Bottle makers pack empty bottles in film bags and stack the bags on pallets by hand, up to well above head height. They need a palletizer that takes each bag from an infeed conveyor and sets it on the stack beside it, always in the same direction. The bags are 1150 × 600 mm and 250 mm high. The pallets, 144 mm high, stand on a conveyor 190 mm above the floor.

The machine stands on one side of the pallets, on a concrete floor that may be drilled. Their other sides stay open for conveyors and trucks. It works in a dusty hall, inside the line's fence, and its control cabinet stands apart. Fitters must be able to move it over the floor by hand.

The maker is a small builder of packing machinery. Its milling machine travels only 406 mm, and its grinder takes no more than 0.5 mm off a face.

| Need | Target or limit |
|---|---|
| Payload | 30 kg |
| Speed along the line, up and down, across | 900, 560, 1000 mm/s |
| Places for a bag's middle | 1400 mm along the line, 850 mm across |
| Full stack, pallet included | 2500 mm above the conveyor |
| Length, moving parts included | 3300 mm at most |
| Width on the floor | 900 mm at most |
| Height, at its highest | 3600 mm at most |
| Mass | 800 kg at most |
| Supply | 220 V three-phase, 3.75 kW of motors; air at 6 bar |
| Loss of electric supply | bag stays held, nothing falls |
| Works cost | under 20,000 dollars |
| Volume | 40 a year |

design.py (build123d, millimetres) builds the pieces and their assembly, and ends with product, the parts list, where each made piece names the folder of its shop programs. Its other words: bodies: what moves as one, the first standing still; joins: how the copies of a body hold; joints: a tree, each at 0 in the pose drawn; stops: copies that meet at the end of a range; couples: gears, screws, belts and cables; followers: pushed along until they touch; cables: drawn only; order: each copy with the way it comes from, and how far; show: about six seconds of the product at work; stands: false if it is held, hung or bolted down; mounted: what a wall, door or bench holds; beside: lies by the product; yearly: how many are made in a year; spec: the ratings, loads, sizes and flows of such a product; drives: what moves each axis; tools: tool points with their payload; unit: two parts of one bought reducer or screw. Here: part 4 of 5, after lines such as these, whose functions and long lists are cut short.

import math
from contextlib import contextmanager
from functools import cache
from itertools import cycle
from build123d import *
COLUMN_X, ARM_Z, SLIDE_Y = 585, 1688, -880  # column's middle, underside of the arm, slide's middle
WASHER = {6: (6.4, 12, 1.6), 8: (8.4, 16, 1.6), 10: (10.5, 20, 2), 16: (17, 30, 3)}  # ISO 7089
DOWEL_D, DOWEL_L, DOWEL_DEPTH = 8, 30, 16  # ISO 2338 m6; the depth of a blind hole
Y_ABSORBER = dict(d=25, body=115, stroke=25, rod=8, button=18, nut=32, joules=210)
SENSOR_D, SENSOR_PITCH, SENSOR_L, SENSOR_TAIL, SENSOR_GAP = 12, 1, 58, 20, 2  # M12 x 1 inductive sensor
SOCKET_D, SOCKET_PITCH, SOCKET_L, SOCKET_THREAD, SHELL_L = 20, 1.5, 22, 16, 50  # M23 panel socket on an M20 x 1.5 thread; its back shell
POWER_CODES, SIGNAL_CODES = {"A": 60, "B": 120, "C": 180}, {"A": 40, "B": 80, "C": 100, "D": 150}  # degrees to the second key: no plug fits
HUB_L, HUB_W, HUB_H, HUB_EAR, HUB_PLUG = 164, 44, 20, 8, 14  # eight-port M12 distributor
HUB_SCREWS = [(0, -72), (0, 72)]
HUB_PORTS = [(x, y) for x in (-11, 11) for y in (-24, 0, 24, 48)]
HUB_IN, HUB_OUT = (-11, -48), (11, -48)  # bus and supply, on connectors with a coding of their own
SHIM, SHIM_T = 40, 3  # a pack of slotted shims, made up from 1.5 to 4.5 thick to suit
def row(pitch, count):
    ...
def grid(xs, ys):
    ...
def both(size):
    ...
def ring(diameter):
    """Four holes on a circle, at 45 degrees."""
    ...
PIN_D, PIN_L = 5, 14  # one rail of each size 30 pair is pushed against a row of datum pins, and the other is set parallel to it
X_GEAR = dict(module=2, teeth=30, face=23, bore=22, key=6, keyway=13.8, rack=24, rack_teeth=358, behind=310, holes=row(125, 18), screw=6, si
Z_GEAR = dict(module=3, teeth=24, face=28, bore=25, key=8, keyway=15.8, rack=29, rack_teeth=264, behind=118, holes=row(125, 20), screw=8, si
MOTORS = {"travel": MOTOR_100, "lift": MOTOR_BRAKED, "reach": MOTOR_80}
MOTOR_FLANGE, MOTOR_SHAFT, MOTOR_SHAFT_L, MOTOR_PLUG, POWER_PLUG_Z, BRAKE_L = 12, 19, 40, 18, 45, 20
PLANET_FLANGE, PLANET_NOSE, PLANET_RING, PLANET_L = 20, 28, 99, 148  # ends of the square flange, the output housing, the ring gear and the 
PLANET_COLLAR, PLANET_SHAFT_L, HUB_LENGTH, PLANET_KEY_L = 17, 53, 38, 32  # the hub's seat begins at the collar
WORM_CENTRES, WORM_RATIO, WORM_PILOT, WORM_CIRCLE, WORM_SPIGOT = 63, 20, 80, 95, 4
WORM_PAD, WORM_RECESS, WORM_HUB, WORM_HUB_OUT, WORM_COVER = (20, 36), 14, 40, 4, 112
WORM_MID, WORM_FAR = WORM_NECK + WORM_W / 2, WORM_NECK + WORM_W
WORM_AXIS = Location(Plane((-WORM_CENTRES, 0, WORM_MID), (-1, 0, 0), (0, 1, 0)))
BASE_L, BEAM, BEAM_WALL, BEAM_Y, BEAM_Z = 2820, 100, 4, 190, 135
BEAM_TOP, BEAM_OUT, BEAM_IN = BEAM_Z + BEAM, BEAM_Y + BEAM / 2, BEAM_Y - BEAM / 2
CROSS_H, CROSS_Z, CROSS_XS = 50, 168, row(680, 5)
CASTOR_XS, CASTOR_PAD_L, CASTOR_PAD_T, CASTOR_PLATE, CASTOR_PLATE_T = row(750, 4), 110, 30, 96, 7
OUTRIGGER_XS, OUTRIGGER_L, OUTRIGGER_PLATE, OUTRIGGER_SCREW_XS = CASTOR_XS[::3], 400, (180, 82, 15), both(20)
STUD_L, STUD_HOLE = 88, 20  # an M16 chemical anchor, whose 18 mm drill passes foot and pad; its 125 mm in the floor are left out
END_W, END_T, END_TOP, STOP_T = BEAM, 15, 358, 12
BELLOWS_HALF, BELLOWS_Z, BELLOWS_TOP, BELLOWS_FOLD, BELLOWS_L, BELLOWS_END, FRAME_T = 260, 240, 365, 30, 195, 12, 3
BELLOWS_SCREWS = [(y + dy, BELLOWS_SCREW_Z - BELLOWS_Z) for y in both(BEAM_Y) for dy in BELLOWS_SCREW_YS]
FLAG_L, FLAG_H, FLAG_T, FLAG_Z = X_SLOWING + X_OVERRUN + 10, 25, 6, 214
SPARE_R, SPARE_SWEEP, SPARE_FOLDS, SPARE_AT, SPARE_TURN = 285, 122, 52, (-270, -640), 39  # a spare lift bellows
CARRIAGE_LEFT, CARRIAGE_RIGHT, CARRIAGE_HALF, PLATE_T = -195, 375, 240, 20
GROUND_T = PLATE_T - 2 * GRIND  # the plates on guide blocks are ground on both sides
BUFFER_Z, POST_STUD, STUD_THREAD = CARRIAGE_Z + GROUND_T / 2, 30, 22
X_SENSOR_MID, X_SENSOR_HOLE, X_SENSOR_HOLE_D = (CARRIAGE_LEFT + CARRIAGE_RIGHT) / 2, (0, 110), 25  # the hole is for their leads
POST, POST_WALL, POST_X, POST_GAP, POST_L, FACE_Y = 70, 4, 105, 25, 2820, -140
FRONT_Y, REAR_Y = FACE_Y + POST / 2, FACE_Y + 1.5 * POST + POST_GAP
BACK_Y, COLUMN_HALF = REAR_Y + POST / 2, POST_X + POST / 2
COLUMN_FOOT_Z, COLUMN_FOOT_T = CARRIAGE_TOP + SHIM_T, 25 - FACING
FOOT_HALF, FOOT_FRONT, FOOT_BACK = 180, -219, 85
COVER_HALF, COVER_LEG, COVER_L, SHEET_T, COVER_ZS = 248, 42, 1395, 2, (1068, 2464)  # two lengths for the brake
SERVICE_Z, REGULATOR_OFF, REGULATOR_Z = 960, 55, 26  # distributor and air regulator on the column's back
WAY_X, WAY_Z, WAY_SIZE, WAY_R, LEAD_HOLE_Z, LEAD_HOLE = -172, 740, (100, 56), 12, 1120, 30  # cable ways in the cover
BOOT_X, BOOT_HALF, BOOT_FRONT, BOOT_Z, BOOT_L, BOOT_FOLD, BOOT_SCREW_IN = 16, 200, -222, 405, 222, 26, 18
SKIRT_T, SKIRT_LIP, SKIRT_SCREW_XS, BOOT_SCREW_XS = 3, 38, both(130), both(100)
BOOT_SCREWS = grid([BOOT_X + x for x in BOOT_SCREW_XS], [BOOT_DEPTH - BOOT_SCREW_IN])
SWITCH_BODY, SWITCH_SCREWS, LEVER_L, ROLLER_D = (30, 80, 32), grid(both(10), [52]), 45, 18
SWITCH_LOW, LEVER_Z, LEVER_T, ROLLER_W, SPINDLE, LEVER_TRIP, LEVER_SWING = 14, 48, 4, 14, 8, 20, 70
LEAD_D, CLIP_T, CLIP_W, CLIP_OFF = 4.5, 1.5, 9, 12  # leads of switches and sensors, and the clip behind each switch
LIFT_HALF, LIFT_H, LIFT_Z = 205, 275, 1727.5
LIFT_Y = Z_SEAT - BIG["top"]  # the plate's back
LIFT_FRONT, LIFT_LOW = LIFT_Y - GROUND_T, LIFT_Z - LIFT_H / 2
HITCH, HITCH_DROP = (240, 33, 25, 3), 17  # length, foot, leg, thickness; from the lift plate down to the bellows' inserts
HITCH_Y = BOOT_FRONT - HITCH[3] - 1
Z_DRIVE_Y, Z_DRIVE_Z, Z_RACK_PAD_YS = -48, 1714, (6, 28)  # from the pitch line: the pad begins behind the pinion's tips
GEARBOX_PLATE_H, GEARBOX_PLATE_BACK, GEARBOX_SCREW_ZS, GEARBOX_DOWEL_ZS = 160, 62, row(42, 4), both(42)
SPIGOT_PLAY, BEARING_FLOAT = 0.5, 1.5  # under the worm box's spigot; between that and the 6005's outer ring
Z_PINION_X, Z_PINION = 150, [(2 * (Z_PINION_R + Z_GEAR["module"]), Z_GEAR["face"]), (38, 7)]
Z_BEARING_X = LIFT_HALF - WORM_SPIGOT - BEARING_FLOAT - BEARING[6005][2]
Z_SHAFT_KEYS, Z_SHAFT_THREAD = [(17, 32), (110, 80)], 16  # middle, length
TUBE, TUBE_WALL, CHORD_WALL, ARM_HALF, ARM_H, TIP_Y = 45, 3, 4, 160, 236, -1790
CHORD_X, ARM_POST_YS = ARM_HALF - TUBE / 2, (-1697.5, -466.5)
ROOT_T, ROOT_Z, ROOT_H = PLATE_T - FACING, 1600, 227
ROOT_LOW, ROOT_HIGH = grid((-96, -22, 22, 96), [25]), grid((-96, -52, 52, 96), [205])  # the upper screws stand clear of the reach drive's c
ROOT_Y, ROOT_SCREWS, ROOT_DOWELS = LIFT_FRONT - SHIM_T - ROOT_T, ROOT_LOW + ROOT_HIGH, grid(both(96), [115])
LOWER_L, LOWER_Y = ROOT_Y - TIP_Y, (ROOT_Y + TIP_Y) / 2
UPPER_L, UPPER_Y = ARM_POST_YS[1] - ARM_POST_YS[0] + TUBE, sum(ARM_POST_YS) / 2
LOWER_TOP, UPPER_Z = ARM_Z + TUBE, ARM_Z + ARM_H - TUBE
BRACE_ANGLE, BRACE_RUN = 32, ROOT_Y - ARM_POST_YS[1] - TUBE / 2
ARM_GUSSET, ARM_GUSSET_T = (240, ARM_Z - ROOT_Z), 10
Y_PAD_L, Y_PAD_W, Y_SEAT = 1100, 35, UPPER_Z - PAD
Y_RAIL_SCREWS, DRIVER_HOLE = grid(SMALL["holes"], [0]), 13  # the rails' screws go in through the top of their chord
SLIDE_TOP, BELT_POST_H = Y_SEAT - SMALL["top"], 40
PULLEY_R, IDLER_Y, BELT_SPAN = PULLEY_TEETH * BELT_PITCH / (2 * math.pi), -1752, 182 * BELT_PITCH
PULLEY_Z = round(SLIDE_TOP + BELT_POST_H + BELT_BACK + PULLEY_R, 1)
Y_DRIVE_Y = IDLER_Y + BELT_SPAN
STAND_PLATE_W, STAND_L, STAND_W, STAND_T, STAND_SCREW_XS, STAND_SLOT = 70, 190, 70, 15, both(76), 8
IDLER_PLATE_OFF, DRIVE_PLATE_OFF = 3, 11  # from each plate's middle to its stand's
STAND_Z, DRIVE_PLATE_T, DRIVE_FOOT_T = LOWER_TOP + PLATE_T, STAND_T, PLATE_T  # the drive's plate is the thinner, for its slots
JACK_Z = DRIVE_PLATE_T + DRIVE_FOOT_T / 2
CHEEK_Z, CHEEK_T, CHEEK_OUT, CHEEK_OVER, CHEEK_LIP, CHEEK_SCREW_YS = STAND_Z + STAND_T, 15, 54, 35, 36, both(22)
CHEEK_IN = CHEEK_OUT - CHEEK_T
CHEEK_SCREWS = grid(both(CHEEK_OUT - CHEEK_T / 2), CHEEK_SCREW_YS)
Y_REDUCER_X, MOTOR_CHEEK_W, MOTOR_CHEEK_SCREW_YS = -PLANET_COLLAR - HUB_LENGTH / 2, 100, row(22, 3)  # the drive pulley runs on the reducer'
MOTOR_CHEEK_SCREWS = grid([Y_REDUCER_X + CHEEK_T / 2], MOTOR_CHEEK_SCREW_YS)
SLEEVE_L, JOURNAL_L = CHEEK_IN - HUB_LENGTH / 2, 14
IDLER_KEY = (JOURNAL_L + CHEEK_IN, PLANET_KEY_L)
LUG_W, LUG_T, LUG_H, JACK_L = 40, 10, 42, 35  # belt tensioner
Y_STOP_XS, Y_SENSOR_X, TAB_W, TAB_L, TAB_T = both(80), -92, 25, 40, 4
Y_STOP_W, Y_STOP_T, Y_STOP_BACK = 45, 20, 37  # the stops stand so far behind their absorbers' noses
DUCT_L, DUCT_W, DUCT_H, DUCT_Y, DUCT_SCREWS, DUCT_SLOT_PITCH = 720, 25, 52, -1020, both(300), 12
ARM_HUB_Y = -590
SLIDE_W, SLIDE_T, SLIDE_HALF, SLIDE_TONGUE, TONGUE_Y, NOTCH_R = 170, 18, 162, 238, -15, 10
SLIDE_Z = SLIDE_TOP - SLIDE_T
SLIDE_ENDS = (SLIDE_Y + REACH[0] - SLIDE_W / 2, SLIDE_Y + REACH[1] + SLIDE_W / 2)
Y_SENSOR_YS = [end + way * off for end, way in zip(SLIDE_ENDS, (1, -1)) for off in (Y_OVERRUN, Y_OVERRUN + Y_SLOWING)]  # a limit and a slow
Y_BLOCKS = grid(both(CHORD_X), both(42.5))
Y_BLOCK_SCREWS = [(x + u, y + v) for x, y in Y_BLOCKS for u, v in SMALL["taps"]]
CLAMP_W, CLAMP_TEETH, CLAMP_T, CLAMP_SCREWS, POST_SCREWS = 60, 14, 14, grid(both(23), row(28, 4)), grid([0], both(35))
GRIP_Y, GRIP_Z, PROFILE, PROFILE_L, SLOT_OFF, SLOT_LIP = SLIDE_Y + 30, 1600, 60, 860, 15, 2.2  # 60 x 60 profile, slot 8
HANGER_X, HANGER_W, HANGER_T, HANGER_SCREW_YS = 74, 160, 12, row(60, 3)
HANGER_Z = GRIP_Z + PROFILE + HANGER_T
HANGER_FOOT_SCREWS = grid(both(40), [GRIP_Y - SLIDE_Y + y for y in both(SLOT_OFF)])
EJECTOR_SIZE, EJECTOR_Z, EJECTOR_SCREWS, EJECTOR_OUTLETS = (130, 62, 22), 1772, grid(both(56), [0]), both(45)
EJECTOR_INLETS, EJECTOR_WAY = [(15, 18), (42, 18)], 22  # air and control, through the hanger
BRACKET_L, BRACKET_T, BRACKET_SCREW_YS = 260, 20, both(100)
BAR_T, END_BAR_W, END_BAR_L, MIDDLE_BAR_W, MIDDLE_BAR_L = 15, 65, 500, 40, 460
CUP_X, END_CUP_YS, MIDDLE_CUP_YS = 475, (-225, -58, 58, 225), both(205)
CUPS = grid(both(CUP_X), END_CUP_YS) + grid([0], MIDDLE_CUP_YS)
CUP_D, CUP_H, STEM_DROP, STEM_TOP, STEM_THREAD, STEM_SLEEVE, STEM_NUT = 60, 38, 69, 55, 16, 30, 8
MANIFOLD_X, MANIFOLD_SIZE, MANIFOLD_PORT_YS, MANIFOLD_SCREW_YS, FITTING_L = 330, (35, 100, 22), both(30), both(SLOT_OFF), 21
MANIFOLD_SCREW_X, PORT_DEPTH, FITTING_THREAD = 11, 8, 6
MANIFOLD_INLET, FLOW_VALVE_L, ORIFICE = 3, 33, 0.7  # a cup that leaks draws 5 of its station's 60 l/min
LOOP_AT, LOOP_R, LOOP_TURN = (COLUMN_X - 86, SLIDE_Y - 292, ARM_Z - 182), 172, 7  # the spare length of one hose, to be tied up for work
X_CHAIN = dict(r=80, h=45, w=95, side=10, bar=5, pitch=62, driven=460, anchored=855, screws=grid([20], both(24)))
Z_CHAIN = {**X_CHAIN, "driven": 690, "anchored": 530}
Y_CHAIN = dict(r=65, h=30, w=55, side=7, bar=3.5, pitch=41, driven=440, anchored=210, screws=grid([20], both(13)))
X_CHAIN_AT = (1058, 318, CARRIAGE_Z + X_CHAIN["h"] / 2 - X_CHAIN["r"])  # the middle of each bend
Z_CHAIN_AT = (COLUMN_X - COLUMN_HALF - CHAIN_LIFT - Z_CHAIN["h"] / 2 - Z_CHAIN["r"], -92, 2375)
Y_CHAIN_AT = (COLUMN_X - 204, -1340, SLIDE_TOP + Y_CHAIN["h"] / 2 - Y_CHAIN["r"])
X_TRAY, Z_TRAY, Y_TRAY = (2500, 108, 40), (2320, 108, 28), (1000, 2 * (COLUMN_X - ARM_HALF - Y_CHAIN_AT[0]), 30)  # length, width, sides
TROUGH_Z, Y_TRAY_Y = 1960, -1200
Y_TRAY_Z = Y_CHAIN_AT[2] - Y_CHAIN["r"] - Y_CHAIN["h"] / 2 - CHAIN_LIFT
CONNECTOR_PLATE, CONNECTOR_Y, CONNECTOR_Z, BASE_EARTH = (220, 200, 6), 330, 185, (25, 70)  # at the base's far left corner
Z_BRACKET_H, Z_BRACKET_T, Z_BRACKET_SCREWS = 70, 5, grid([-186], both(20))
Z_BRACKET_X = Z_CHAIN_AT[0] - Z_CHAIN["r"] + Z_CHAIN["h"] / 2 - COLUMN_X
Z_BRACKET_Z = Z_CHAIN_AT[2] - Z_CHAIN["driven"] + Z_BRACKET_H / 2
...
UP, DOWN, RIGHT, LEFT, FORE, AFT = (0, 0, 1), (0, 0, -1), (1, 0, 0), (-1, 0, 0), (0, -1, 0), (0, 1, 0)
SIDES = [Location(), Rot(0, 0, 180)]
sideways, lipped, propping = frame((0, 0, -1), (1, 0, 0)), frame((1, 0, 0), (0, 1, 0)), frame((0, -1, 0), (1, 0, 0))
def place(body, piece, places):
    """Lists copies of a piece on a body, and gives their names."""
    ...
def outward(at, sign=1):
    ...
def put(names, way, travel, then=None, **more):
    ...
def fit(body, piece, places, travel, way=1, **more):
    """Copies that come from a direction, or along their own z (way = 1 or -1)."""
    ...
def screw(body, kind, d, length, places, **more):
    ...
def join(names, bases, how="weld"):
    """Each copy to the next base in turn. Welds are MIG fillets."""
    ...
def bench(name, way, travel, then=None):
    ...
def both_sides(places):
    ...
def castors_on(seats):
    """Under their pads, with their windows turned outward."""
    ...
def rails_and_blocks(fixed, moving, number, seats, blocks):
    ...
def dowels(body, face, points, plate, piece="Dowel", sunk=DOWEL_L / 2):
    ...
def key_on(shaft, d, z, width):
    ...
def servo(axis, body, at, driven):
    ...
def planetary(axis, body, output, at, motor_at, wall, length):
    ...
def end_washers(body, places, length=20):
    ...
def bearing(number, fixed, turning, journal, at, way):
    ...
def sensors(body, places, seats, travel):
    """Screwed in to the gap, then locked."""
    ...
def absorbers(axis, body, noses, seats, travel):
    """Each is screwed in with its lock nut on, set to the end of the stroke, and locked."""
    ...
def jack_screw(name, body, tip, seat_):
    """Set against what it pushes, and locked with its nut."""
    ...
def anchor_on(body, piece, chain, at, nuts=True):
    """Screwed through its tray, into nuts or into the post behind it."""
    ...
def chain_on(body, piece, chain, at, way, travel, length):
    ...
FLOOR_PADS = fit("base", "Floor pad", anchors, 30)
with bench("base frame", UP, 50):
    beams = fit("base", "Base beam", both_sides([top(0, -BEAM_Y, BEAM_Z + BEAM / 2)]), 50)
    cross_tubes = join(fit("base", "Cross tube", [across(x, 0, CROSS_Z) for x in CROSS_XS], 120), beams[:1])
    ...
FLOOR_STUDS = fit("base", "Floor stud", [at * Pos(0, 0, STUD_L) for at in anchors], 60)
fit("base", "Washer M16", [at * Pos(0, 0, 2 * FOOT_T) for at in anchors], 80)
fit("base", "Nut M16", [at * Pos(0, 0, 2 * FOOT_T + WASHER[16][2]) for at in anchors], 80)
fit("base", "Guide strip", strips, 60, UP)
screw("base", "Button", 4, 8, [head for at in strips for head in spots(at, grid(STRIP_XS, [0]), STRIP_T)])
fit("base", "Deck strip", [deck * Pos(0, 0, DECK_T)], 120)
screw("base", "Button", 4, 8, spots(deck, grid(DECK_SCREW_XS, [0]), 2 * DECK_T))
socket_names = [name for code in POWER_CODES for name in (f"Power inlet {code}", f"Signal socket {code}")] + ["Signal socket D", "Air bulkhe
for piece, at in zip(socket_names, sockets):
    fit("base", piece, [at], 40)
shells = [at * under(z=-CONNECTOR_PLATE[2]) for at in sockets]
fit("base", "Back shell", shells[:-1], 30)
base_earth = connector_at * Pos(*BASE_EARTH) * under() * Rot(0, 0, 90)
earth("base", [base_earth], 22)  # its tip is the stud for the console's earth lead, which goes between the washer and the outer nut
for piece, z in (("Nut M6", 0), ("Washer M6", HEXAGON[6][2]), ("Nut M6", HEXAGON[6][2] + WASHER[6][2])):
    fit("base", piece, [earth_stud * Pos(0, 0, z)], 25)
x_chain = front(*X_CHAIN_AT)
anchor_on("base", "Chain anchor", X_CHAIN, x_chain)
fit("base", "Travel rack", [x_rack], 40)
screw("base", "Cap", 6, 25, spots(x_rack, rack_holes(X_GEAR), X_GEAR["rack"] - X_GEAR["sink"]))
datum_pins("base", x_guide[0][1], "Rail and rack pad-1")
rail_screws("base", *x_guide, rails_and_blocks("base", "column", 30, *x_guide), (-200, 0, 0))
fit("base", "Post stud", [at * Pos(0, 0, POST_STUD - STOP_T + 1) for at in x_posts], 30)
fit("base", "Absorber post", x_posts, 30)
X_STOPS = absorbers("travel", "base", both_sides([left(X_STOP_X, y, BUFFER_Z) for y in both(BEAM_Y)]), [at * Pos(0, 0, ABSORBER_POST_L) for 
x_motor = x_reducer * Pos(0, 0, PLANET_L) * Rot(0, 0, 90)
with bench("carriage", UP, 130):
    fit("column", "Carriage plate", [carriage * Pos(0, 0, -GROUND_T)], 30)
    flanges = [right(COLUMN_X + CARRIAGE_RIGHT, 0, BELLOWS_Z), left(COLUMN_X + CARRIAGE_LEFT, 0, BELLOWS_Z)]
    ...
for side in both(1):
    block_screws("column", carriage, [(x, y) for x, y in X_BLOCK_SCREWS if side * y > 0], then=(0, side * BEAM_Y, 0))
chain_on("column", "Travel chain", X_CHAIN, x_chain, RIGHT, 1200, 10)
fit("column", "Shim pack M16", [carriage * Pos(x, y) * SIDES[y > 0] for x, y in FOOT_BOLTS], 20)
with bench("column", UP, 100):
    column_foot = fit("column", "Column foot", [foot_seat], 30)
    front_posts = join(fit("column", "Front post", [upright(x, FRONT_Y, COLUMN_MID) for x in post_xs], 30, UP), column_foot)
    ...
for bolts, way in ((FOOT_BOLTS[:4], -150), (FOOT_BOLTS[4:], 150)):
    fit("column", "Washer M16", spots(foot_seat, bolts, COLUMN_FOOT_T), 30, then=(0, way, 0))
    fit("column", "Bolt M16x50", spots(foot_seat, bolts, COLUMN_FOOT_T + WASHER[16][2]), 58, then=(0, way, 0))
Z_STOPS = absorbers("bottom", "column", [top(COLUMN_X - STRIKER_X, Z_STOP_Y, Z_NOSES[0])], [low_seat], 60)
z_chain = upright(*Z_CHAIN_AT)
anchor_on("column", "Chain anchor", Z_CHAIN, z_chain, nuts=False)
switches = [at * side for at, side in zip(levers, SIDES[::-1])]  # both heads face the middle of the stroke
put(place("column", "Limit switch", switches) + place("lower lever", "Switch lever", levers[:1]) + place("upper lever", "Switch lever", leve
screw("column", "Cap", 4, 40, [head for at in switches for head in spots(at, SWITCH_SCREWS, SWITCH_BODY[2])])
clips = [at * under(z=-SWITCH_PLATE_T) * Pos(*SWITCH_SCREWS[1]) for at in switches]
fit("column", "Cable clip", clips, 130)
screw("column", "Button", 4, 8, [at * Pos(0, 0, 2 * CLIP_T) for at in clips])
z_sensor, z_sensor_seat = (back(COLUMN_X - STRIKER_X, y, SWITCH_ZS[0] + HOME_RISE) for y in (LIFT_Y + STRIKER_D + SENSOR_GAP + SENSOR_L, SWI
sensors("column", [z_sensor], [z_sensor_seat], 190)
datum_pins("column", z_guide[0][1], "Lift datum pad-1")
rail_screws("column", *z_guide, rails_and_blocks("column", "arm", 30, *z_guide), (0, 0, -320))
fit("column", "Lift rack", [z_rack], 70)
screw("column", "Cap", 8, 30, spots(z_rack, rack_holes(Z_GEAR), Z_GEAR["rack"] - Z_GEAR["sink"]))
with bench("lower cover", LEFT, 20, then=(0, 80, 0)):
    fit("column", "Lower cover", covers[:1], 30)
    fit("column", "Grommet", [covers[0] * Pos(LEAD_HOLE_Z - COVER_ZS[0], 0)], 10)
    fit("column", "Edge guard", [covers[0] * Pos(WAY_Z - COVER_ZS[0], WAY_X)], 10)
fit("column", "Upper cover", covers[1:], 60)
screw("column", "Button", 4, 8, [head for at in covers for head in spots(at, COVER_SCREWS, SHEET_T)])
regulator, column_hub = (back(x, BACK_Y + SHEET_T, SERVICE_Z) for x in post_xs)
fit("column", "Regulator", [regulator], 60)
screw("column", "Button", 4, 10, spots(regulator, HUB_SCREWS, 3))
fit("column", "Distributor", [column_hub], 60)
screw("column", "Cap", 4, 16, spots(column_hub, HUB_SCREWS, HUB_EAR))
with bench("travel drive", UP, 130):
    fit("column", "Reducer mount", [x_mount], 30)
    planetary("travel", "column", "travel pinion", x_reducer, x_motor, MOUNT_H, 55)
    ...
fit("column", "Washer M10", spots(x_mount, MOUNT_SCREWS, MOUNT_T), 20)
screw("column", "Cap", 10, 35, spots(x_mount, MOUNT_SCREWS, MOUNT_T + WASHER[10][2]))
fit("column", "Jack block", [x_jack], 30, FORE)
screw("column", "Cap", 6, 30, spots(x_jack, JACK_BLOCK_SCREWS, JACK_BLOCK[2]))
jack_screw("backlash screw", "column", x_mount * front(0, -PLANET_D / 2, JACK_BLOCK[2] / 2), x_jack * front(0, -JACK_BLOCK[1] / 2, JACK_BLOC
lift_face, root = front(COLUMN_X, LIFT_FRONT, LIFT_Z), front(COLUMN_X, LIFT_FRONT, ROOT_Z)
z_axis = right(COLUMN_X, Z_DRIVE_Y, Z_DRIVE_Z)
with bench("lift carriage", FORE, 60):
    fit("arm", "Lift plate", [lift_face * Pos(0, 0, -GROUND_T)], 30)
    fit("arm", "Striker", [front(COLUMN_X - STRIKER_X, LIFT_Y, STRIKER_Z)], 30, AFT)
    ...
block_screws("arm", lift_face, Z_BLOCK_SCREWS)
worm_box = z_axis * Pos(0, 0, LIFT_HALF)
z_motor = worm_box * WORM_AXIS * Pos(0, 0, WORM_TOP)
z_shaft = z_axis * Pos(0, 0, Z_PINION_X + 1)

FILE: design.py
with bench("lift drive", RIGHT, 200):
    fit("arm", "Gearbox plate", [worm_box * Pos(0, 0, -PLATE_T)], 30)
    bearing(6005, "arm", "lift pinion", "Lift shaft-1", z_axis * Pos(0, 0, Z_BEARING_X), RIGHT)
    fit("lift pinion", "Lift shaft", [z_shaft], 180, LEFT)
    fit("lift pinion", "Lift spacer", [worm_box * Pos(0, 0, -WORM_SPIGOT - BEARING_FLOAT)], 130)
    for (middle, length) in Z_SHAFT_KEYS:
        fit("lift pinion", f"Key 8x{length}", [key_on(z_shaft, Z_GEAR["bore"], middle, Z_GEAR["key"])], 15)
    put(place("arm", "Worm case", [worm_box]) + place("arm", "Worm cover", [worm_box]) + place("lift pinion", "Worm wheel", [worm_box])
        + place("lift rotor", "Worm", [worm_box * WORM_AXIS]), RIGHT, 140)
    screw("arm", "Countersunk", 8, 30, spots(worm_box * under(z=-PLATE_T), ring(WORM_CIRCLE)))
    fit("lift pinion", "Lift pinion", [z_axis * Pos(0, 0, Z_PINION_X)], 40, LEFT)
    end_washers("lift pinion", [z_axis * under(z=Z_PINION_X), worm_box * Pos(0, 0, WORM_FAR + WORM_HUB_OUT)])
gearbox_foot = front(COLUMN_X + LIFT_HALF - PLATE_T / 2, LIFT_FRONT, Z_DRIVE_Z)
dowels("arm", gearbox_foot, grid([0], GEARBOX_DOWEL_ZS), "Lift plate-1", "Pull dowel", DOWEL_L)  # drawn out, they let the whole drive slide off along x
screw("arm", "Cap", 10, 35, spots(gearbox_foot, grid([0], GEARBOX_SCREW_ZS)))
servo("lift", "arm", z_motor, "Worm-1")
fit("arm", "Lift chain", [z_chain], 60, LEFT)
fit("arm", "Lift chain bracket", [behind(COLUMN_X + Z_BRACKET_X, LIFT_FRONT - Z_BRACKET_T, Z_BRACKET_Z)], 200, FORE)
screw("arm", "Cap", 6, 16, spots(front(COLUMN_X, LIFT_FRONT - Z_BRACKET_T, Z_BRACKET_Z), Z_BRACKET_SCREWS))
screw("arm", "Cap", 5, 10, spots(z_chain * chain_seat(Z_CHAIN), chain_screws(Z_CHAIN)))

# ---------------------------------------------------------------- arm
chord_xs = [COLUMN_X + x for x in both(CHORD_X)]  # far, near
stand_ys = (IDLER_Y, Y_DRIVE_Y)
stop_ys = (SLIDE_ENDS[0] - Y_STOP_BACK, SLIDE_ENDS[1] + Y_STOP_BACK)
with bench("arm frame", FORE, 60):
    root_plate = fit("arm", "Root plate", [root * Pos(0, 0, SHIM_T)], 30)
    chords = [copy for piece, x in zip(("Far chord", "Near chord"), chord_xs) for copy in fit("arm", piece, [across(x, LOWER_Y, ARM_Z + TUBE / 2)], 30, FORE)]
    join(chords, root_plate)
    join(join(fit("arm", "Arm gusset", [propping(x - ARM_GUSSET_T / 2, ROOT_Y, ARM_Z) for x in chord_xs], 100, DOWN), chords), root_plate)
    lower_ties = fit("arm", "Arm tie", [top(COLUMN_X, y, ARM_Z + TUBE / 2) for y in (TIP_Y + TUBE / 2 + 5, ARM_POST_YS[1])], 60)
    arm_posts = join(fit("arm", "Arm post", [upright(x, y, ARM_Z + ARM_H / 2) for y in ARM_POST_YS for x in chord_xs], 30, UP), chords)
    plate_ys = {"Idler plate": IDLER_Y - IDLER_PLATE_OFF, "Drive plate": Y_DRIVE_Y - DRIVE_PLATE_OFF}
    stand_plates = [copy for piece, y in plate_ys.items() for copy in fit("arm", piece, [top(COLUMN_X, y, LOWER_TOP)], 220)]
    lug = front(COLUMN_X, Y_DRIVE_Y - DRIVE_PLATE_OFF - (STAND_PLATE_W + LUG_T) / 2, LOWER_TOP)
    join(fit("arm", "Jack lug", [lug], 30), stand_plates[1:])
    top_chords = fit("arm", "Top chord", [across(x, UPPER_Y, UPPER_Z + TUBE / 2) * side for x, side in zip(chord_xs, SIDES[::-1])], 30)
    join(arm_posts, top_chords)
    join(fit("arm", "Chord cap", [front(x, UPPER_Y - UPPER_L / 2, UPPER_Z + TUBE / 2) for x in chord_xs], 20), top_chords)
    brace_z = ARM_Z + ARM_H - TUBE / 2 / math.cos(math.radians(BRACE_ANGLE)) - BRACE_RUN / 2 * math.tan(math.radians(BRACE_ANGLE))
    join(join(fit("arm", "Brace", [across(x, ROOT_Y - BRACE_RUN / 2, brace_z) * Rot(0, BRACE_ANGLE, 0) for x in chord_xs], 220, UP), top_chords), root_plate)
    upper_ties = fit("arm", "Arm tie", [top(COLUMN_X, y, UPPER_Z + TUBE / 2) for y in (stop_ys[0] + TUBE / 2, stop_ys[1] - TUBE / 2)], 60)
    for chord, top_chord in zip(chords, top_chords):
        join(lower_ties + stand_plates, [chord])
        join(upper_ties, [top_chord])
    reach_stops = [side(COLUMN_X + x, y, SLIDE_Z + SLIDE_T / 2) for side, x, y in zip((back, front), Y_STOP_XS, stop_ys)]
    join(fit("arm", "Reach stop", reach_stops, 140, UP), upper_ties)
    y_sensors = [top(COLUMN_X + Y_SENSOR_X, y, SLIDE_TOP + SENSOR_GAP + SENSOR_L) for y in Y_SENSOR_YS]
    join(fit("arm", "Sensor tab", y_sensors, 60), top_chords[:1])
    join(fit("arm", "Reach tray", [across(Y_CHAIN_AT[0], Y_TRAY_Y, Y_TRAY_Z) * SIDES[1]], 30, LEFT), chords[:1])
for heads, way, side in zip((ROOT_LOW, ROOT_HIGH), both(1), SIDES):
    screw("arm", "Cap", 12, 40, spots(root, heads, SHIM_T + ROOT_T), then=(0, 0, 150 * way))
    fit("arm", "Shim pack M12", [at * side for at in spots(root, heads)], SHIM + 20, (0, 0, way))
fit("arm", "Bellows hitch", [under(COLUMN_X, HITCH_Y, LIFT_LOW) * SIDES[1]], 30)
screw("arm", "Button", 6, 12, [under(COLUMN_X + x, LIFT_Y - GROUND_T / 2, LIFT_LOW - HITCH[3]) for x in BOOT_SCREW_XS])
y_guide = [hanging(x, UPPER_Y, Y_SEAT) for x in chord_xs], [hanging(COLUMN_X + x, SLIDE_Y + y, Y_SEAT) for x, y in Y_BLOCKS]
slide_top, slide_under = top(COLUMN_X, SLIDE_Y, SLIDE_TOP), under(COLUMN_X, SLIDE_Y, SLIDE_Z)
with bench("slide", RIGHT, 450):
    rails_and_blocks("arm", "slide", 25, *y_guide)
    fit("slide", "Slide plate", [slide_top * Pos(0, 0, -SLIDE_T)], 30, DOWN)
    screw("slide", "Cap", 6, 25, spots(slide_under, Y_BLOCK_SCREWS))
    fit("arm", "Reach pad", [hanging(x, UPPER_Y, UPPER_Z) for x in chord_xs], 30, UP)
fit("arm", "Cap screw M6x22", [head for x in chord_xs for head in spots(across(x, UPPER_Y, UPPER_Z + TUBE_WALL), Y_RAIL_SCREWS)], TUBE + 25)
y_chain = left(*Y_CHAIN_AT)
anchor_on("arm", "Reach chain anchor", Y_CHAIN, y_chain)
duct = across(chord_xs[0], DUCT_Y, LOWER_TOP)
fit("arm", "Wiring duct", [duct], 120, LEFT)
screw("arm", "Button", 4, 8, spots(duct, grid(DUCT_SCREWS, [0]), SHEET_T))
arm_hub = left(COLUMN_X - ARM_HALF, ARM_HUB_Y, ARM_Z + TUBE / 2) * Rot(0, 0, 90)
fit("arm", "Distributor", [arm_hub], 50)
screw("arm", "Cap", 4, 12, spots(arm_hub, HUB_SCREWS, HUB_EAR))

idler_axis, y_axis = (right(COLUMN_X, y, PULLEY_Z) for y in stand_ys)
y_reducer = left(COLUMN_X + Y_REDUCER_X, Y_DRIVE_Y, PULLEY_Z) * Rot(0, 0, 180)
y_motor = left(COLUMN_X + Y_REDUCER_X - PLANET_L, Y_DRIVE_Y, PULLEY_Z) * Rot(0, 0, -90)
idler_shaft = idler_axis * Pos(0, 0, -CHEEK_IN - JOURNAL_L)


def idler_cheek(sign):
    inward, outside = (left, right)[::sign]
    with bench(f"idler cheek {sign:+}", (sign, 0, 0), 40):
        fit("arm", "Bearing cheek", [inward(COLUMN_X + sign * CHEEK_OUT, IDLER_Y, PULLEY_Z)], 30)
        bearing(6004, "arm", "idler", "Idler shaft-1", outside(COLUMN_X + sign * CHEEK_IN, IDLER_Y, PULLEY_Z), (-sign, 0, 0))


def foot_under_cheeks(piece, y, t, points, length):
    fit("arm", piece, [top(COLUMN_X, y, CHEEK_Z - t)], 30, DOWN)
    screw("arm", "Countersunk", 8, length, spots(under(COLUMN_X, y, CHEEK_Z - t), points))


def stand_screws(face):
    heads = spots(face, grid(STAND_SCREW_XS, [0]))
    fit("arm", "Washer M10", heads, 20)
    screw("arm", "Cap", 10, 35, [at * Pos(0, 0, WASHER[10][2]) for at in heads])


with bench("idler stand", FORE, 100):
    fit("idler", "Idler shaft", [idler_shaft], 30)
    fit("idler", "Key 6x32", [key_on(idler_shaft, X_GEAR["bore"], IDLER_KEY[0], X_GEAR["key"])], 10)
    fit("idler", "Pulley", [idler_axis], 90)
    fit("idler", "Idler sleeve", [idler_axis * Pos(0, 0, HUB_LENGTH / 2)], 50)
    idler_cheek(-1)
    idler_cheek(1)
    foot_under_cheeks("Idler foot", IDLER_Y, STAND_T, CHEEK_SCREWS, 30)
stand_screws(top(COLUMN_X, IDLER_Y, CHEEK_Z))
with bench("reach drive", UP, 220):
    fit("arm", "Reducer cheek", [left(COLUMN_X + Y_REDUCER_X + CHEEK_T, Y_DRIVE_Y, PULLEY_Z)], 30)
    planetary("reach", "arm", "pulley", y_reducer, y_motor, CHEEK_T, 20)
    fit("pulley", "Pulley", [y_axis], 60)
    end_washers("pulley", [y_axis * Pos(0, 0, HUB_LENGTH / 2)])
    foot_under_cheeks("Drive foot", Y_DRIVE_Y, DRIVE_FOOT_T, MOTOR_CHEEK_SCREWS, 35)
stand_screws(under(COLUMN_X, Y_DRIVE_Y, LOWER_TOP))
servo("reach", "arm", y_motor, "Reach sun gear-1")
BENCHES[-1].append({"put": place("arm", "Belt", [idler_axis]), "in_place": "threaded"})
jack_screw("tensioner", "arm", front(COLUMN_X, Y_DRIVE_Y - STAND_W / 2, LOWER_TOP + JACK_Z), lug * Pos(0, JACK_Z, LUG_T / 2))
Y_STOPS = absorbers("reach", "arm", [at * Pos(0, 0, Y_STOP_BACK) for at in reach_stops], reach_stops, Y_ABSORBER["body"])
sensors("arm", y_sensors, y_sensors, 80)

# ---------------------------------------------------------------- slide and gripper
fit("slide", "Belt post", [slide_top], 130, FORE)
screw("slide", "Cap", 6, 30, spots(slide_under, POST_SCREWS))
fit("slide", "Belt clamp", [slide_top * Pos(0, 0, BELT_POST_H)], 20)
screw("slide", "Cap", 6, 25, spots(slide_top, CLAMP_SCREWS, BELT_POST_H + CLAMP_T))
chain_on("slide", "Reach chain", Y_CHAIN, y_chain, FORE, 950, 12)

grip = top(COLUMN_X, GRIP_Y, GRIP_Z)
manifolds = [grip * side * Pos(MANIFOLD_X, 0, PROFILE) for side in SIDES]
cups = spots(grip, CUPS, -BAR_T)
ejector = right(COLUMN_X + HANGER_X + HANGER_T / 2, SLIDE_Y, EJECTOR_Z)

with bench("gripper", DOWN, 200):
    fit("slide", "Gripper beam", [grip * Pos(0, 0, PROFILE / 2)], 30)
    hanger_nuts = spots(top(COLUMN_X, SLIDE_Y, GRIP_Z + PROFILE), HANGER_FOOT_SCREWS)
    bar_nuts = spots(grip * under(), grid([0], both(SLOT_OFF)))
    manifold_nuts = [nut for at in manifolds for nut in spots(at, grid([MANIFOLD_SCREW_X], MANIFOLD_SCREW_YS))]
    for nuts in (bar_nuts, hanger_nuts, manifold_nuts):
        for way in (RIGHT, LEFT):
            if group := [at for at in nuts if (at.position.X >= COLUMN_X) == (way == RIGHT)]:
                fit("slide", "Slot nut", group, PROFILE_L / 2 + 20, way)
    brackets = [grip * side * right(PROFILE_L / 2, 0, PROFILE / 2) for side in SIDES]
    fit("slide", "End bracket", brackets, 30)
    screw("slide", "Cap", 6, 35, [head for at in brackets for head in spots(at, grid(both(SLOT_OFF), both(SLOT_OFF)), BRACKET_T)])
    fit("slide", "End bar", [grip * side * across(CUP_X, 0, -BAR_T) for side in SIDES], 30, DOWN)
    screw("slide", "Cap", 6, 30, spots(grip * under(z=-BAR_T), grid(both((PROFILE_L + BRACKET_T) / 2), BRACKET_SCREW_YS)))
    fit("slide", "Middle bar", [grip * across(z=-BAR_T)], 30, DOWN)
    screw("slide", "Cap", 6, 22, [at * Pos(0, 0, BAR_T) for at in bar_nuts])
    put([copy for piece in ("Stem sleeve", "Stem plunger", "Cup") for copy in place("slide", piece, cups)], DOWN, 80)
    fit("slide", "Stem nut", [at * Pos(0, 0, BAR_T) for at in cups], 60)
    fit("slide", "Manifold", manifolds, 30)
    screw("slide", "Cap", 6, 30, [at * Pos(0, 0, MANIFOLD_SIZE[2]) for at in manifold_nuts])
    outlets = [[at * port for port in manifold_ports()] for at in manifolds]
    inlets = [ports.pop(MANIFOLD_INLET) for ports in outlets]
    fit("slide", "Push-in fitting", inlets, 20)
    fit("slide", "Flow valve", [port for ports in outlets for port in ports], 20)
    with bench("hanger", UP, 30):
        fit("slide", "Hanger foot", [top(COLUMN_X, SLIDE_Y, GRIP_Z + PROFILE)], 30)
        fit("slide", "Hanger", [right(COLUMN_X + x, SLIDE_Y, HANGER_Z) for x in both(HANGER_X)], 30, UP)
        screw("slide", "Countersunk", 6, 25, spots(under(COLUMN_X, SLIDE_Y, GRIP_Z + PROFILE), grid(both(HANGER_X), HANGER_SCREW_YS)))
    screw("slide", "Cap", 6, 20, [at * Pos(0, 0, HANGER_T) for at in hanger_nuts])
    with bench("ejector", RIGHT, 40):
        fit("slide", "Ejector", [ejector], 30)
        fit("slide", "Push-in fitting", [ejector * port for port in (under(*EJECTOR_INLETS[0]), *ejector_outlets())], 20)
    screw("slide", "Cap", 5, 30, spots(ejector, EJECTOR_SCREWS, EJECTOR_SIZE[2]))
screw("slide", "Cap", 6, 30, spots(slide_top, grid(both(HANGER_X), HANGER_SCREW_YS)))

# ---------------------------------------------------------------- bellows, last of all
# They stand closed against their fixed ends; for work, their free ends are drawn out and screwed to the carriage flanges and the hitch.
boot = top(COLUMN_X + BOOT_X, BACK_Y, BOOT_Z) * Rot(0, 0, 180)
skirt = lipped(COLUMN_X, FOOT_FRONT - SKIRT_T, BOOT_Z)
with bench("boot", FORE, 270):
    bellows = place("column", "Lift bellows", [boot])
    put(bellows + join(place("column", "Lift bellows frame", [boot]), bellows, "glue"), UP, 30)
    fit("column", "Skirt", [skirt], 30, DOWN)
    screw("column", "Button", 6, 12, [at * under() for at in spots(boot, BOOT_SCREWS, -SKIRT_T)])
screw("column", "Button", 6, 12, spots(front(COLUMN_X, FOOT_FRONT - SKIRT_T, COLUMN_FOOT_Z + COLUMN_FOOT_T / 2), grid(SKIRT_SCREW_XS, [0])))
fit("base", "Bellows frame", both_sides([left(BASE_L / 2 - STOP_T, 0, BELLOWS_Z)]), 140, UP)
fit("base", "Travel bellows", both_sides([left(BASE_L / 2 - STOP_T - FRAME_T, 0, BELLOWS_Z)]), 140, UP)
screw("base", "Countersunk", 6, 40, both_sides(spots(right(BASE_L / 2 + END_T, 0, BELLOWS_Z), BELLOWS_SCREWS)))
SPARE = fit("base", "Spare bellows", [top(*SPARE_AT) * Rot(0, 0, SPARE_TURN - 90)], 400)

# The outriggers are on the base only while it is rolled, and come off once it is anchored.
outrigger_front = -BEAM_OUT - OUTRIGGER_PLATE[2]
outrigger_end = outrigger_front - OUTRIGGER_L
for k, x in enumerate(OUTRIGGER_XS):
    with bench(f"outrigger {k + 1}", FORE, 60):
        outrigger_plate = fit("base", "Outrigger plate", [front(x, -BEAM_OUT, BEAM_Z - CASTOR_PAD_T)], 30)
        outrigger_tube = join(fit("base", "Outrigger tube", [across(x, outrigger_end + OUTRIGGER_L / 2, BEAM_Z + CROSS_H / 2)], 30, FORE), outrigger_plate)
        outrigger_seats = [under(x, outrigger_end + BEAM / 2, BEAM_Z)]
        join(fit("base", "Castor pad", outrigger_seats, 50), outrigger_tube)
        castors_on(outrigger_seats)
    screw("base", "Cap", 12, 40, [front(x + dx, outrigger_front, BEAM_Z - CASTOR_PAD_T / 2) for dx in OUTRIGGER_SCREW_XS])


# ================================================================ cables and hoses
def via(body, x, y, z, way=None):
    return [body, [round(part, 1) for part in (x, y, z)], *([list(way)] if way else [])]


def end_at(body, at, out=0, sign=1):
    """A cable's end on a socket: it leaves (1) or arrives (-1) along the socket's z."""
    return via(body, *(at * Pos(0, 0, out)).position, outward(at, sign))


def in_chain(fixed, body, at, chain, rise, side):
    """From the end bracket on the fixed body round the bend to the driven end."""
    r = chain["r"] + rise
    bend = [Rot(0, 0, turn) * right(0, -r, side) for turn in (0, 45, 90, 135, 180)]
    return [end_at(fixed, at * right(-chain["anchored"], -r, side)), *(end_at(body, at * station) for station in (*bend, left(-chain["driven"], r, side)))]


def cable(d, *points, finish="black rubber"):
    """A point without a direction is a corner, and is rounded."""
    through = []
    for before, here, after in zip((None, *points), points, (*points[1:], None)):
        for other, sign in ((before, -1), (after, 1)) if len(here) == 2 else ():
            leg = Vector(other[1]) - Vector(here[1])
            way = [round(sign * part, 3) + 0 for part in leg.normalized()]
            through.append(via(here[0], *(Vector(here[1]) + leg.normalized() * min(4 * d, 0.45 * leg.length)), way))
        through += [here] * (len(here) == 3)
    return {"d": d, "finish": finish, "through": through}


def arriving(body, at, out, straight=45):
    return [end_at(body, at, out + straight)[:2], end_at(body, at, out, -1)]


def leaving(body, at, out, straight=45):
    return [end_at(body, at, out), end_at(body, at, out + straight)[:2]]


def plug(body, axis, at, power):
    return arriving(body, at * right(MOTORS[axis]["frame"] / 2, 0, POWER_PLUG_Z if power else encoder_plug_z(axis)), MOTOR_PLUG, 60)


def port(hub, spot):
    return hub * Pos(*spot, HUB_H), HUB_PLUG


def along_base(side, rise):
    """Along the tray and through the travel chain."""
    y, z = X_CHAIN_AT[1] - side, X_CHAIN_AT[2] - X_CHAIN["r"] - rise
    return [via("base", -X_TRAY[0] / 2, y, z), *in_chain("base", "column", x_chain, X_CHAIN, rise, side),
            via("column", COLUMN_X - 50 + rise, y, X_CHAIN_AT[2] + X_CHAIN["r"] + rise), via("column", COLUMN_X - 50 + rise, y, BOOT_Z + 20)]


def from_base(k):
    tail = SOCKET_THREAD - CONNECTOR_PLATE[2] if socket_names[k] == "Air bulkhead" else SHELL_L
    return [*leaving("base", shells[k], tail, SHELL_L - tail + 45), *along_base(row(17, 4)[k // 2], both(7)[1 - k % 2])]


def up_trough(side, rise):
    """Through the cover, up the trough, through the lift chain and round the carriage's left edge."""
    x, y, z = Z_CHAIN_AT[0] + Z_CHAIN["r"] + rise, Z_CHAIN_AT[1] - side, WAY_Z - side
    drop = (Z_CHAIN_AT[0] - Z_CHAIN["r"] - rise, Z_CHAIN_AT[2] - Z_CHAIN["driven"] - 65 + side)
    return [via("column", x - 7, BACK_Y + 110 + side, z), via("column", x - 7, BACK_Y, z, FORE), via("column", x, y, z), via("column", x, y, WAY_Z + 160, UP),
            *in_chain("column", "arm", z_chain, Z_CHAIN, rise, side), via("arm", drop[0], y, drop[1]), via("arm", drop[0], ROOT_Y - 8, drop[1])]


def up_column(k):
    return up_trough(row(22, 3)[k // 2], both(7)[k % 2])


def to_lift_motor(k):
    y, z = LIFT_FRONT - 9, ROOT_Z + ROOT_H + 14 + 14 * k
    return [via("arm", COLUMN_X - LIFT_HALF - 20 - 14 * k, y, z), via("arm", COLUMN_X + LIFT_HALF, y, z, RIGHT)]


def along_arm(k):
    """Along the tray, through the reach chain and the far hanger to the ejector."""
    side, (dy, dz) = both(9)[k], EJECTOR_INLETS[k]
    x, low, turn_y = Y_CHAIN_AT[0] - side, Y_CHAIN_AT[2] - Y_CHAIN["r"], SLIDE_Y + dy + 75
    return [via("arm", x, Y_TRAY_Y + Y_TRAY[0] / 2, low, FORE), *in_chain("arm", "slide", y_chain, Y_CHAIN, 0, side), via("slide", x, turn_y, low + 2 * Y_CHAIN["r"]),
            via("slide", x, turn_y, SLIDE_Z - 16), via("slide", COLUMN_X - ARM_HALF + 20, SLIDE_Y + dy, SLIDE_Z - 16), via("slide", COLUMN_X - HANGER_X - 14, SLIDE_Y + dy, EJECTOR_Z + dz, RIGHT),
            end_at("slide", ejector * under(dy, dz), (FITTING_L, HUB_PLUG)[k], -1)]


def out_of_column(k, z):
    """Between the posts, out of sight, to the hole in the cover."""
    x, y = COLUMN_X + row(7, 3)[k], (FRONT_Y + REAR_Y) / 2
    hidden = COLUMN_X + POST_X - POST / 2 - 6 - 5 * k
    return [via("column", hidden, y, z), via("column", hidden, y, LEAD_HOLE_Z), via("column", x, BACK_Y - 45, LEAD_HOLE_Z), via("column", x, BACK_Y + 90, LEAD_HOLE_Z)]


def switch_lead(k):
    """Round the edge of the switch plate and through the clip behind it."""
    gland = switches[k] * back(0, SWITCH_BODY[1] - SWITCH_LOW, SWITCH_BODY[2] / 2)
    eye = clips[k] * clip_eye()
    turn, beyond = ((eye * Pos(0, 0, z)).position for z in (-160, 50))
    return [*leaving("column", gland, 10, 30), via("column", *turn), end_at("column", eye), via("column", *beyond), via("column", beyond.X, (FRONT_Y + REAR_Y) / 2 + 20, beyond.Z),
            *out_of_column(k + 1, beyond.Z)]


def reach_lead(k, at):
    """Over the far top chord and down the nearer post, clear of the slide; from the tip, back through the wiring duct."""
    at_root, lane = k // 2, 6 * (k % 2)
    x, y, z, post_y = COLUMN_X - ARM_HALF - 4, at.position.Y, UPPER_Z + 12 + lane, ARM_POST_YS[at_root] - lane
    low = LOWER_TOP + 14 + lane
    ducted = [via("arm", x, post_y, low), via("arm", x, post_y + 70, low), via("arm", chord_xs[0], post_y + 150, low), via("arm", chord_xs[0], ARM_HUB_Y - 30, low), via("arm", x - 70, ARM_HUB_Y - 30, low)]
    return [*leaving("arm", at, SENSOR_TAIL, 24), via("arm", x - 8, y, ARM_Z + ARM_H + 9), via("arm", x, y + math.copysign(10, post_y - y), z), via("arm", x, post_y, z),
            *([via("arm", x - 70, post_y, low + 6)] if at_root else ducted), *arriving("arm", *port(arm_hub, HUB_PORTS[k]))]


def cup_hose(at, cup):
    """From a manifold's flow valve in an arch to the top of a stem."""
    start, end = (at * Pos(0, 0, FLOW_VALVE_L)).position, (cup * Pos(0, 0, STEM_TOP)).position
    crown = end + (start - end).normalized() * 32
    return cable(8, end_at("slide", at, FLOW_VALVE_L), via("slide", crown.X, crown.Y, ARM_Z - 8, (round(end.X - crown.X, 1), round(end.Y - crown.Y, 1), 0)), end_at("slide", cup, STEM_TOP, -1))


served = [(cups[k] for k in order) for order in ((5, 6, 8, 4, 7), (2, 1, 9, 3, 0))]
loop = [end_at("slide", front(*LOOP_AT) * Rot(0, LOOP_TURN, turn) * Pos(0, 0, (turn - 270) / 18) * left(0, LOOP_R)) for turn in range(0, 361, 45)]
regulator_ports = [regulator * side(-REGULATOR_OFF, 0, REGULATOR_Z) for side in (right, left)]
EARTH_WIRE = "#9db52a plastic"
CABLES = [
    *[cable(d, *from_base(k), *plug("column", "travel", x_motor, not k)) for k, d in enumerate((10, 7))],
    *[cable(d, *from_base(2 + k), *up_column(k), *to_lift_motor(k), *plug("arm", "lift", z_motor, not k)) for k, d in enumerate((11, 7))],
    *[cable(d, *from_base(4 + k), *up_column(2 + k), *plug("arm", "reach", y_motor, not k)) for k, d in enumerate((9, 7))],
    cable(5, *leaving("base", base_earth * barrel(), 0, 25), *along_base(0, 0), *arriving("column", carriage_earths[1] * barrel(), 0), finish=EARTH_WIRE),
    cable(5, *leaving("column", carriage_earths[0] * barrel(), 0), *up_trough(11, 0), *arriving("arm", lift_earth * barrel(), 0, 30), finish=EARTH_WIRE),
    cable(8, *from_base(6), *arriving("column", *port(column_hub, HUB_IN))),
    cable(8, *leaving("column", *port(column_hub, HUB_OUT)), *up_column(4), *arriving("arm", *port(arm_hub, HUB_IN))),
    cable(8, *leaving("arm", *port(arm_hub, HUB_PORTS[7])), *along_arm(1)),
    cable(8, *from_base(7), *arriving("column", regulator_ports[1], 36, 30)),
    cable(8, *leaving("column", regulator_ports[0], 36), via("column", COLUMN_X + WAY_X + 30, BACK_Y + 120, SERVICE_Z), *up_column(5), via("arm", COLUMN_X - 300, ARM_HUB_Y - 50, ARM_Z + 60), *along_arm(0)),
    *[cable(LEAD_D, *leaving("column", at, SENSOR_TAIL), *(via("column", COLUMN_X + X_SENSOR_HOLE[0] + dx, X_SENSOR_HOLE[1], z) for z in (FLAG_Z, BOOT_Z)), *arriving("column", *port(column_hub, HUB_PORTS[k])))
      for at, dx, k in zip(x_sensors, row(5.5, 4), (1, 5, 2, 0))],
    cable(LEAD_D, *leaving("column", z_sensor, SENSOR_TAIL, 20), *out_of_column(0, z_sensor.position.Z), *arriving("column", *port(column_hub, HUB_PORTS[6]))),
    *[cable(LEAD_D, *switch_lead(k), *arriving("column", *port(column_hub, HUB_PORTS[3 + 4 * k]))) for k in (0, 1)],
    *[cable(LEAD_D, *reach_lead(k, at)) for k, at in enumerate(y_sensors)],
    cable(8, end_at("slide", ejector * ejector_outlets()[1], FITTING_L), via("slide", COLUMN_X + ARM_HALF, GRIP_Y + 30, ARM_Z - 14, RIGHT), end_at("slide", inlets[0], FITTING_L, -1)),
    cable(8, end_at("slide", ejector * ejector_outlets()[0], FITTING_L), via("slide", COLUMN_X + 70, SLIDE_Y - 160, ARM_Z - 20, (-1, -2, 0)), *loop,
          via("slide", COLUMN_X - 245, GRIP_Y - 100, ARM_Z - 17, AFT), end_at("slide", inlets[1], FITTING_L, -1)),
    *[cup_hose(valve, cup) for valves, its in zip(outlets, served) for valve, cup in zip(valves, its)],
]

if __name__ == "__main__":
    assembly = Compound(children=[
        *[at * make_floor_pad() for at in AT["Floor pad"]],  # Floor pad
        *[at * make_base_beam() for at in AT["Base beam"]],  # Base beam
        *[at * make_cross_tube() for at in AT["Cross tube"]],  # Cross tube
        *[at * make_keel() for at in AT["Keel"]],  # Keel
        *[at * make_castor_pad() for at in AT["Castor pad"]],  # Castor pad
        *[at * make_outrigger_seat() for at in AT["Outrigger seat"]],  # Outrigger seat
        *[at * make_outrigger_tube() for at in AT["Outrigger tube"]],  # Outrigger tube
        *[at * make_outrigger_plate() for at in AT["Outrigger plate"]],  # Outrigger plate
        *[at * make_deck() for at in AT["Deck"]],  # Deck
        *[at * make_sensor_flag() for at in AT["Sensor flag"]],  # Sensor flag
        *[at * make_rail_pad() for at in AT["Rail pad"]],  # Rail pad
        *[at * make_rail_and_rack_pad() for at in AT["Rail and rack pad"]],  # Rail and rack pad
        *[at * make_end_plate() for at in AT["End plate"]],  # End plate
        *[at * make_stop_block() for at in AT["Stop block"]],  # Stop block
        *[at * make_leg() for at in AT["Leg"]],  # Leg
        *[at * make_button_screw(6, 20) for at in AT["Button screw M6x20"]],  # Button screw M6x20
        *[at * make_foot() for at in AT["Foot"]],  # Foot
        *[at * make_foot_gusset() for at in AT["Foot gusset"]],  # Foot gusset
        *[at * make_tray_arm() for at in AT["Tray arm"]],  # Tray arm
        *[at * make_connector_plate() for at in AT["Connector plate"]],  # Connector plate
        *[at * make_travel_tray() for at in AT["Travel tray"]],  # Travel tray
        *[at * make_castor() for at in AT["Castor"]],  # Castor
        *[at * make_castor_wheel() for at in AT["Castor wheel"]],  # Castor wheel
        *[at * make_castor_thumbwheel() for at in AT["Castor thumbwheel"]],  # Castor thumbwheel
        *[at * make_castor_foot() for at in AT["Castor foot"]],  # Castor foot
        *[at * make_cap_screw(8, 20) for at in AT["Cap screw M8x20"]],  # Cap screw M8x20
        *[at * make_stud(16, STUD_L) for at in AT["Floor stud"]],  # Floor stud
        *[at * make_washer(16) for at in AT["Washer M16"]],  # Washer M16
        *[at * make_nut(16) for at in AT["Nut M16"]],  # Nut M16
        *[at * make_guide_strip() for at in AT["Guide strip"]],  # Guide strip
        *[at * make_button_screw(4, 8) for at in AT["Button screw M4x8"]],  # Button screw M4x8
        *[at * make_deck_strip() for at in AT["Deck strip"]],  # Deck strip
        *[at * make_socket(POWER_CODES["A"]) for at in AT["Power inlet A"]],  # Power inlet A
        *[at * make_socket(SIGNAL_CODES["A"]) for at in AT["Signal socket A"]],  # Signal socket A
        *[at * make_socket(POWER_CODES["B"]) for at in AT["Power inlet B"]],  # Power inlet B
        *[at * make_socket(SIGNAL_CODES["B"]) for at in AT["Signal socket B"]],  # Signal socket B
        *[at * make_socket(POWER_CODES["C"]) for at in AT["Power inlet C"]],  # Power inlet C
        *[at * make_socket(SIGNAL_CODES["C"]) for at in AT["Signal socket C"]],  # Signal socket C
        *[at * make_socket(SIGNAL_CODES["D"]) for at in AT["Signal socket D"]],  # Signal socket D
        *[at * make_socket(bore=6) for at in AT["Air bulkhead"]],  # Air bulkhead
        *[at * make_back_shell() for at in AT["Back shell"]],  # Back shell
        *[at * make_serrated_washer() for at in AT["Serrated washer"]],  # Serrated washer
        *[at * make_earth_terminal() for at in AT["Earth terminal"]],  # Earth terminal
        *[at * make_cap_screw(6, 22) for at in AT["Cap screw M6x22"]],  # Cap screw M6x22
        *[at * make_nut(6) for at in AT["Nut M6"]],  # Nut M6
        *[at * make_washer(6) for at in AT["Washer M6"]],  # Washer M6
        *[at * make_chain_anchor() for at in AT["Chain anchor"]],  # Chain anchor
        *[at * make_countersunk_screw(5, 12) for at in AT["Countersunk screw M5x12"]],  # Countersunk screw M5x12
        *[at * make_nut(5) for at in AT["Nut M5"]],  # Nut M5
        *[at * make_travel_rack() for at in AT["Travel rack"]],  # Travel rack
        *[at * make_cap_screw(6, 25) for at in AT["Cap screw M6x25"]],  # Cap screw M6x25
        *[at * make_dowel(PIN_D, PIN_L) for at in AT["Datum pin"]],  # Datum pin
        *[at * make_big_block() for at in AT["Block 30"]],  # Block 30
        *[at * make_big_rail() for at in AT["Rail 30"]],  # Rail 30
        *[at * make_cap_screw(8, 25) for at in AT["Cap screw M8x25"]],  # Cap screw M8x25
        *[at * make_stud(8, POST_STUD) for at in AT["Post stud"]],  # Post stud
        *[at * make_absorber_post() for at in AT["Absorber post"]],  # Absorber post
        *[at * make_absorber("travel") for at in AT["Travel absorber"]],  # Travel absorber
        *[at * make_absorber_plunger("travel") for at in AT["Travel absorber plunger"]],  # Travel absorber plunger
        *[at * make_absorber_nut("travel") for at in AT["Travel absorber nut"]],  # Travel absorber nut
        *[at * make_carriage_plate() for at in AT["Carriage plate"]],  # Carriage plate
        *[at * make_carriage_flange() for at in AT["Carriage flange"]],  # Carriage flange
        *[at * make_button_screw(6, 12) for at in AT["Button screw M6x12"]],  # Button screw M6x12
        *[at * make_travel_chain_bracket() for at in AT["Travel chain bracket"]],  # Travel chain bracket
        *[at * make_cap_screw(6, 16) for at in AT["Cap screw M6x16"]],  # Cap screw M6x16

        *[at * make_sensor_bracket() for at in AT["Sensor bracket"]],  # Sensor bracket
        *[at * make_cap_screw(6, 12) for at in AT["Cap screw M6x12"]],  # Cap screw M6x12
        *[at * make_sensor() for at in AT["Sensor"]],  # Sensor
        *[at * make_sensor_nut() for at in AT["Sensor nut"]],  # Sensor nut
        *[at * make_dowel(DOWEL_D, DOWEL_L) for at in AT["Dowel"]],  # Dowel
        *[at * make_reducer_mount() for at in AT["Reducer mount"]],  # Reducer mount
        *[at * make_jack_block() for at in AT["Jack block"]],  # Jack block
        *[at * make_cap_screw(8, 30) for at in AT["Cap screw M8x30"]],  # Cap screw M8x30
        *[at * make_reducer_nose() for at in AT["Travel reducer nose"]],  # Travel reducer nose
        *[at * make_ring_gear() for at in AT["Travel ring gear"]],  # Travel ring gear
        *[at * make_reducer_adapter("travel") for at in AT["Travel reducer adapter"]],  # Travel reducer adapter
        *[at * make_planet_carrier() for at in AT["Travel planet carrier"]],  # Travel planet carrier
        *[at * make_sun_gear() for at in AT["Travel sun gear"]],  # Travel sun gear
        *[at * make_key(6, 32) for at in AT["Key 6x32"]],  # Key 6x32
        *[at * make_cap_screw(6, 55) for at in AT["Cap screw M6x55"]],  # Cap screw M6x55
        *[at * make_travel_pinion() for at in AT["Travel pinion"]],  # Travel pinion
        *[at * make_support_bearing_ring(False) for at in AT["Bearing 6007 inner ring"]],  # Bearing 6007 inner ring
        *[at * make_support_bearing_ring(True) for at in AT["Bearing 6007 outer ring"]],  # Bearing 6007 outer ring
        *[at * make_end_washer() for at in AT["End washer"]],  # End washer
        *[at * make_countersunk_screw(8, 20) for at in AT["Countersunk screw M8x20"]],  # Countersunk screw M8x20
        *[at * make_countersunk_screw(8, 45) for at in AT["Countersunk screw M8x45"]],  # Countersunk screw M8x45
        *[at * make_cap_screw(10, 20) for at in AT["Cap screw M10x20"]],  # Cap screw M10x20
        *[at * make_motor_case("travel") for at in AT["Travel motor case"]],  # Travel motor case
        *[at * make_stator("travel") for at in AT["Travel stator"]],  # Travel stator
        *[at * make_encoder_cap("travel") for at in AT["Travel encoder cap"]],  # Travel encoder cap
        *[at * make_rotor("travel") for at in AT["Travel rotor"]],  # Travel rotor
        *[at * make_travel_chain() for at in AT["Travel chain"]],  # Travel chain
        *[at * make_cap_screw(5, 10) for at in AT["Cap screw M5x10"]],  # Cap screw M5x10
        *[at * make_shim_pack(16) for at in AT["Shim pack M16"]],  # Shim pack M16
        *[at * make_column_foot() for at in AT["Column foot"]],  # Column foot
        *[at * make_front_post() for at in AT["Front post"]],  # Front post
        *[at * make_post_spacer() for at in AT["Post spacer"]],  # Post spacer
        *[at * make_stop_tie() for at in AT["Stop tie"]],  # Stop tie
        *[at * make_column_tie() for at in AT["Column tie"]],  # Column tie
        *[at * make_switch_plate() for at in AT["Switch plate"]],  # Switch plate
        *[at * make_rear_post() for at in AT["Rear post"]],  # Rear post
        *[at * make_rack_post() for at in AT["Rack post"]],  # Rack post
        *[at * make_column_cap() for at in AT["Column cap"]],  # Column cap
        *[at * make_lift_datum_pad() for at in AT["Lift datum pad"]],  # Lift datum pad
        *[at * make_lift_rack_pad() for at in AT["Lift rack pad"]],  # Lift rack pad
        *[at * make_lift_stop() for at in AT["Lift stop"]],  # Lift stop
        *[at * make_absorber_seat() for at in AT["Absorber seat"]],  # Absorber seat
        *[at * make_boot_bearer() for at in AT["Boot bearer"]],  # Boot bearer
        *[at * make_lift_trough() for at in AT["Lift trough"]],  # Lift trough
        *[at * make_bolt(16, 50) for at in AT["Bolt M16x50"]],  # Bolt M16x50
        *[at * make_absorber("bottom") for at in AT["Bottom absorber"]],  # Bottom absorber
        *[at * make_absorber_plunger("bottom") for at in AT["Bottom absorber plunger"]],  # Bottom absorber plunger
        *[at * make_absorber_nut("bottom") for at in AT["Bottom absorber nut"]],  # Bottom absorber nut
        *[at * make_limit_switch() for at in AT["Limit switch"]],  # Limit switch
        *[at * make_switch_lever() for at in AT["Switch lever"]],  # Switch lever
        *[at * make_cap_screw(4, 40) for at in AT["Cap screw M4x40"]],  # Cap screw M4x40
        *[at * make_cable_clip() for at in AT["Cable clip"]],  # Cable clip
        *[at * make_lift_rack() for at in AT["Lift rack"]],  # Lift rack
        *[at * make_lower_cover() for at in AT["Lower cover"]],  # Lower cover
        *[at * make_grommet() for at in AT["Grommet"]],  # Grommet
        *[at * make_edge_guard() for at in AT["Edge guard"]],  # Edge guard
        *[at * make_upper_cover() for at in AT["Upper cover"]],  # Upper cover
        *[at * make_regulator() for at in AT["Regulator"]],  # Regulator
        *[at * make_button_screw(4, 10) for at in AT["Button screw M4x10"]],  # Button screw M4x10
        *[at * make_distributor() for at in AT["Distributor"]],  # Distributor
        *[at * make_cap_screw(4, 16) for at in AT["Cap screw M4x16"]],  # Cap screw M4x16
        *[at * make_lift_plate() for at in AT["Lift plate"]],  # Lift plate
        *[at * make_striker() for at in AT["Striker"]],  # Striker
        *[at * make_switch_cam() for at in AT["Switch cam"]],  # Switch cam
        *[at * make_countersunk_screw(10, 35) for at in AT["Countersunk screw M10x35"]],  # Countersunk screw M10x35
        *[at * make_absorber("top") for at in AT["Top absorber"]],  # Top absorber
        *[at * make_absorber_plunger("top") for at in AT["Top absorber plunger"]],  # Top absorber plunger
        *[at * make_absorber_nut("top") for at in AT["Top absorber nut"]],  # Top absorber nut
        *[at * make_bellows_hitch() for at in AT["Bellows hitch"]],  # Bellows hitch
        *[at * make_gearbox_plate() for at in AT["Gearbox plate"]],  # Gearbox plate
        *[at * make_bearing_ring(6005, False) for at in AT["Bearing 6005 inner ring"]],  # Bearing 6005 inner ring
        *[at * make_bearing_ring(6005, True) for at in AT["Bearing 6005 outer ring"]],  # Bearing 6005 outer ring
        *[at * make_lift_shaft() for at in AT["Lift shaft"]],  # Lift shaft
        *[at * make_lift_spacer() for at in AT["Lift spacer"]],  # Lift spacer
        *[at * make_key(8, 32) for at in AT["Key 8x32"]],  # Key 8x32
        *[at * make_key(8, 80) for at in AT["Key 8x80"]],  # Key 8x80
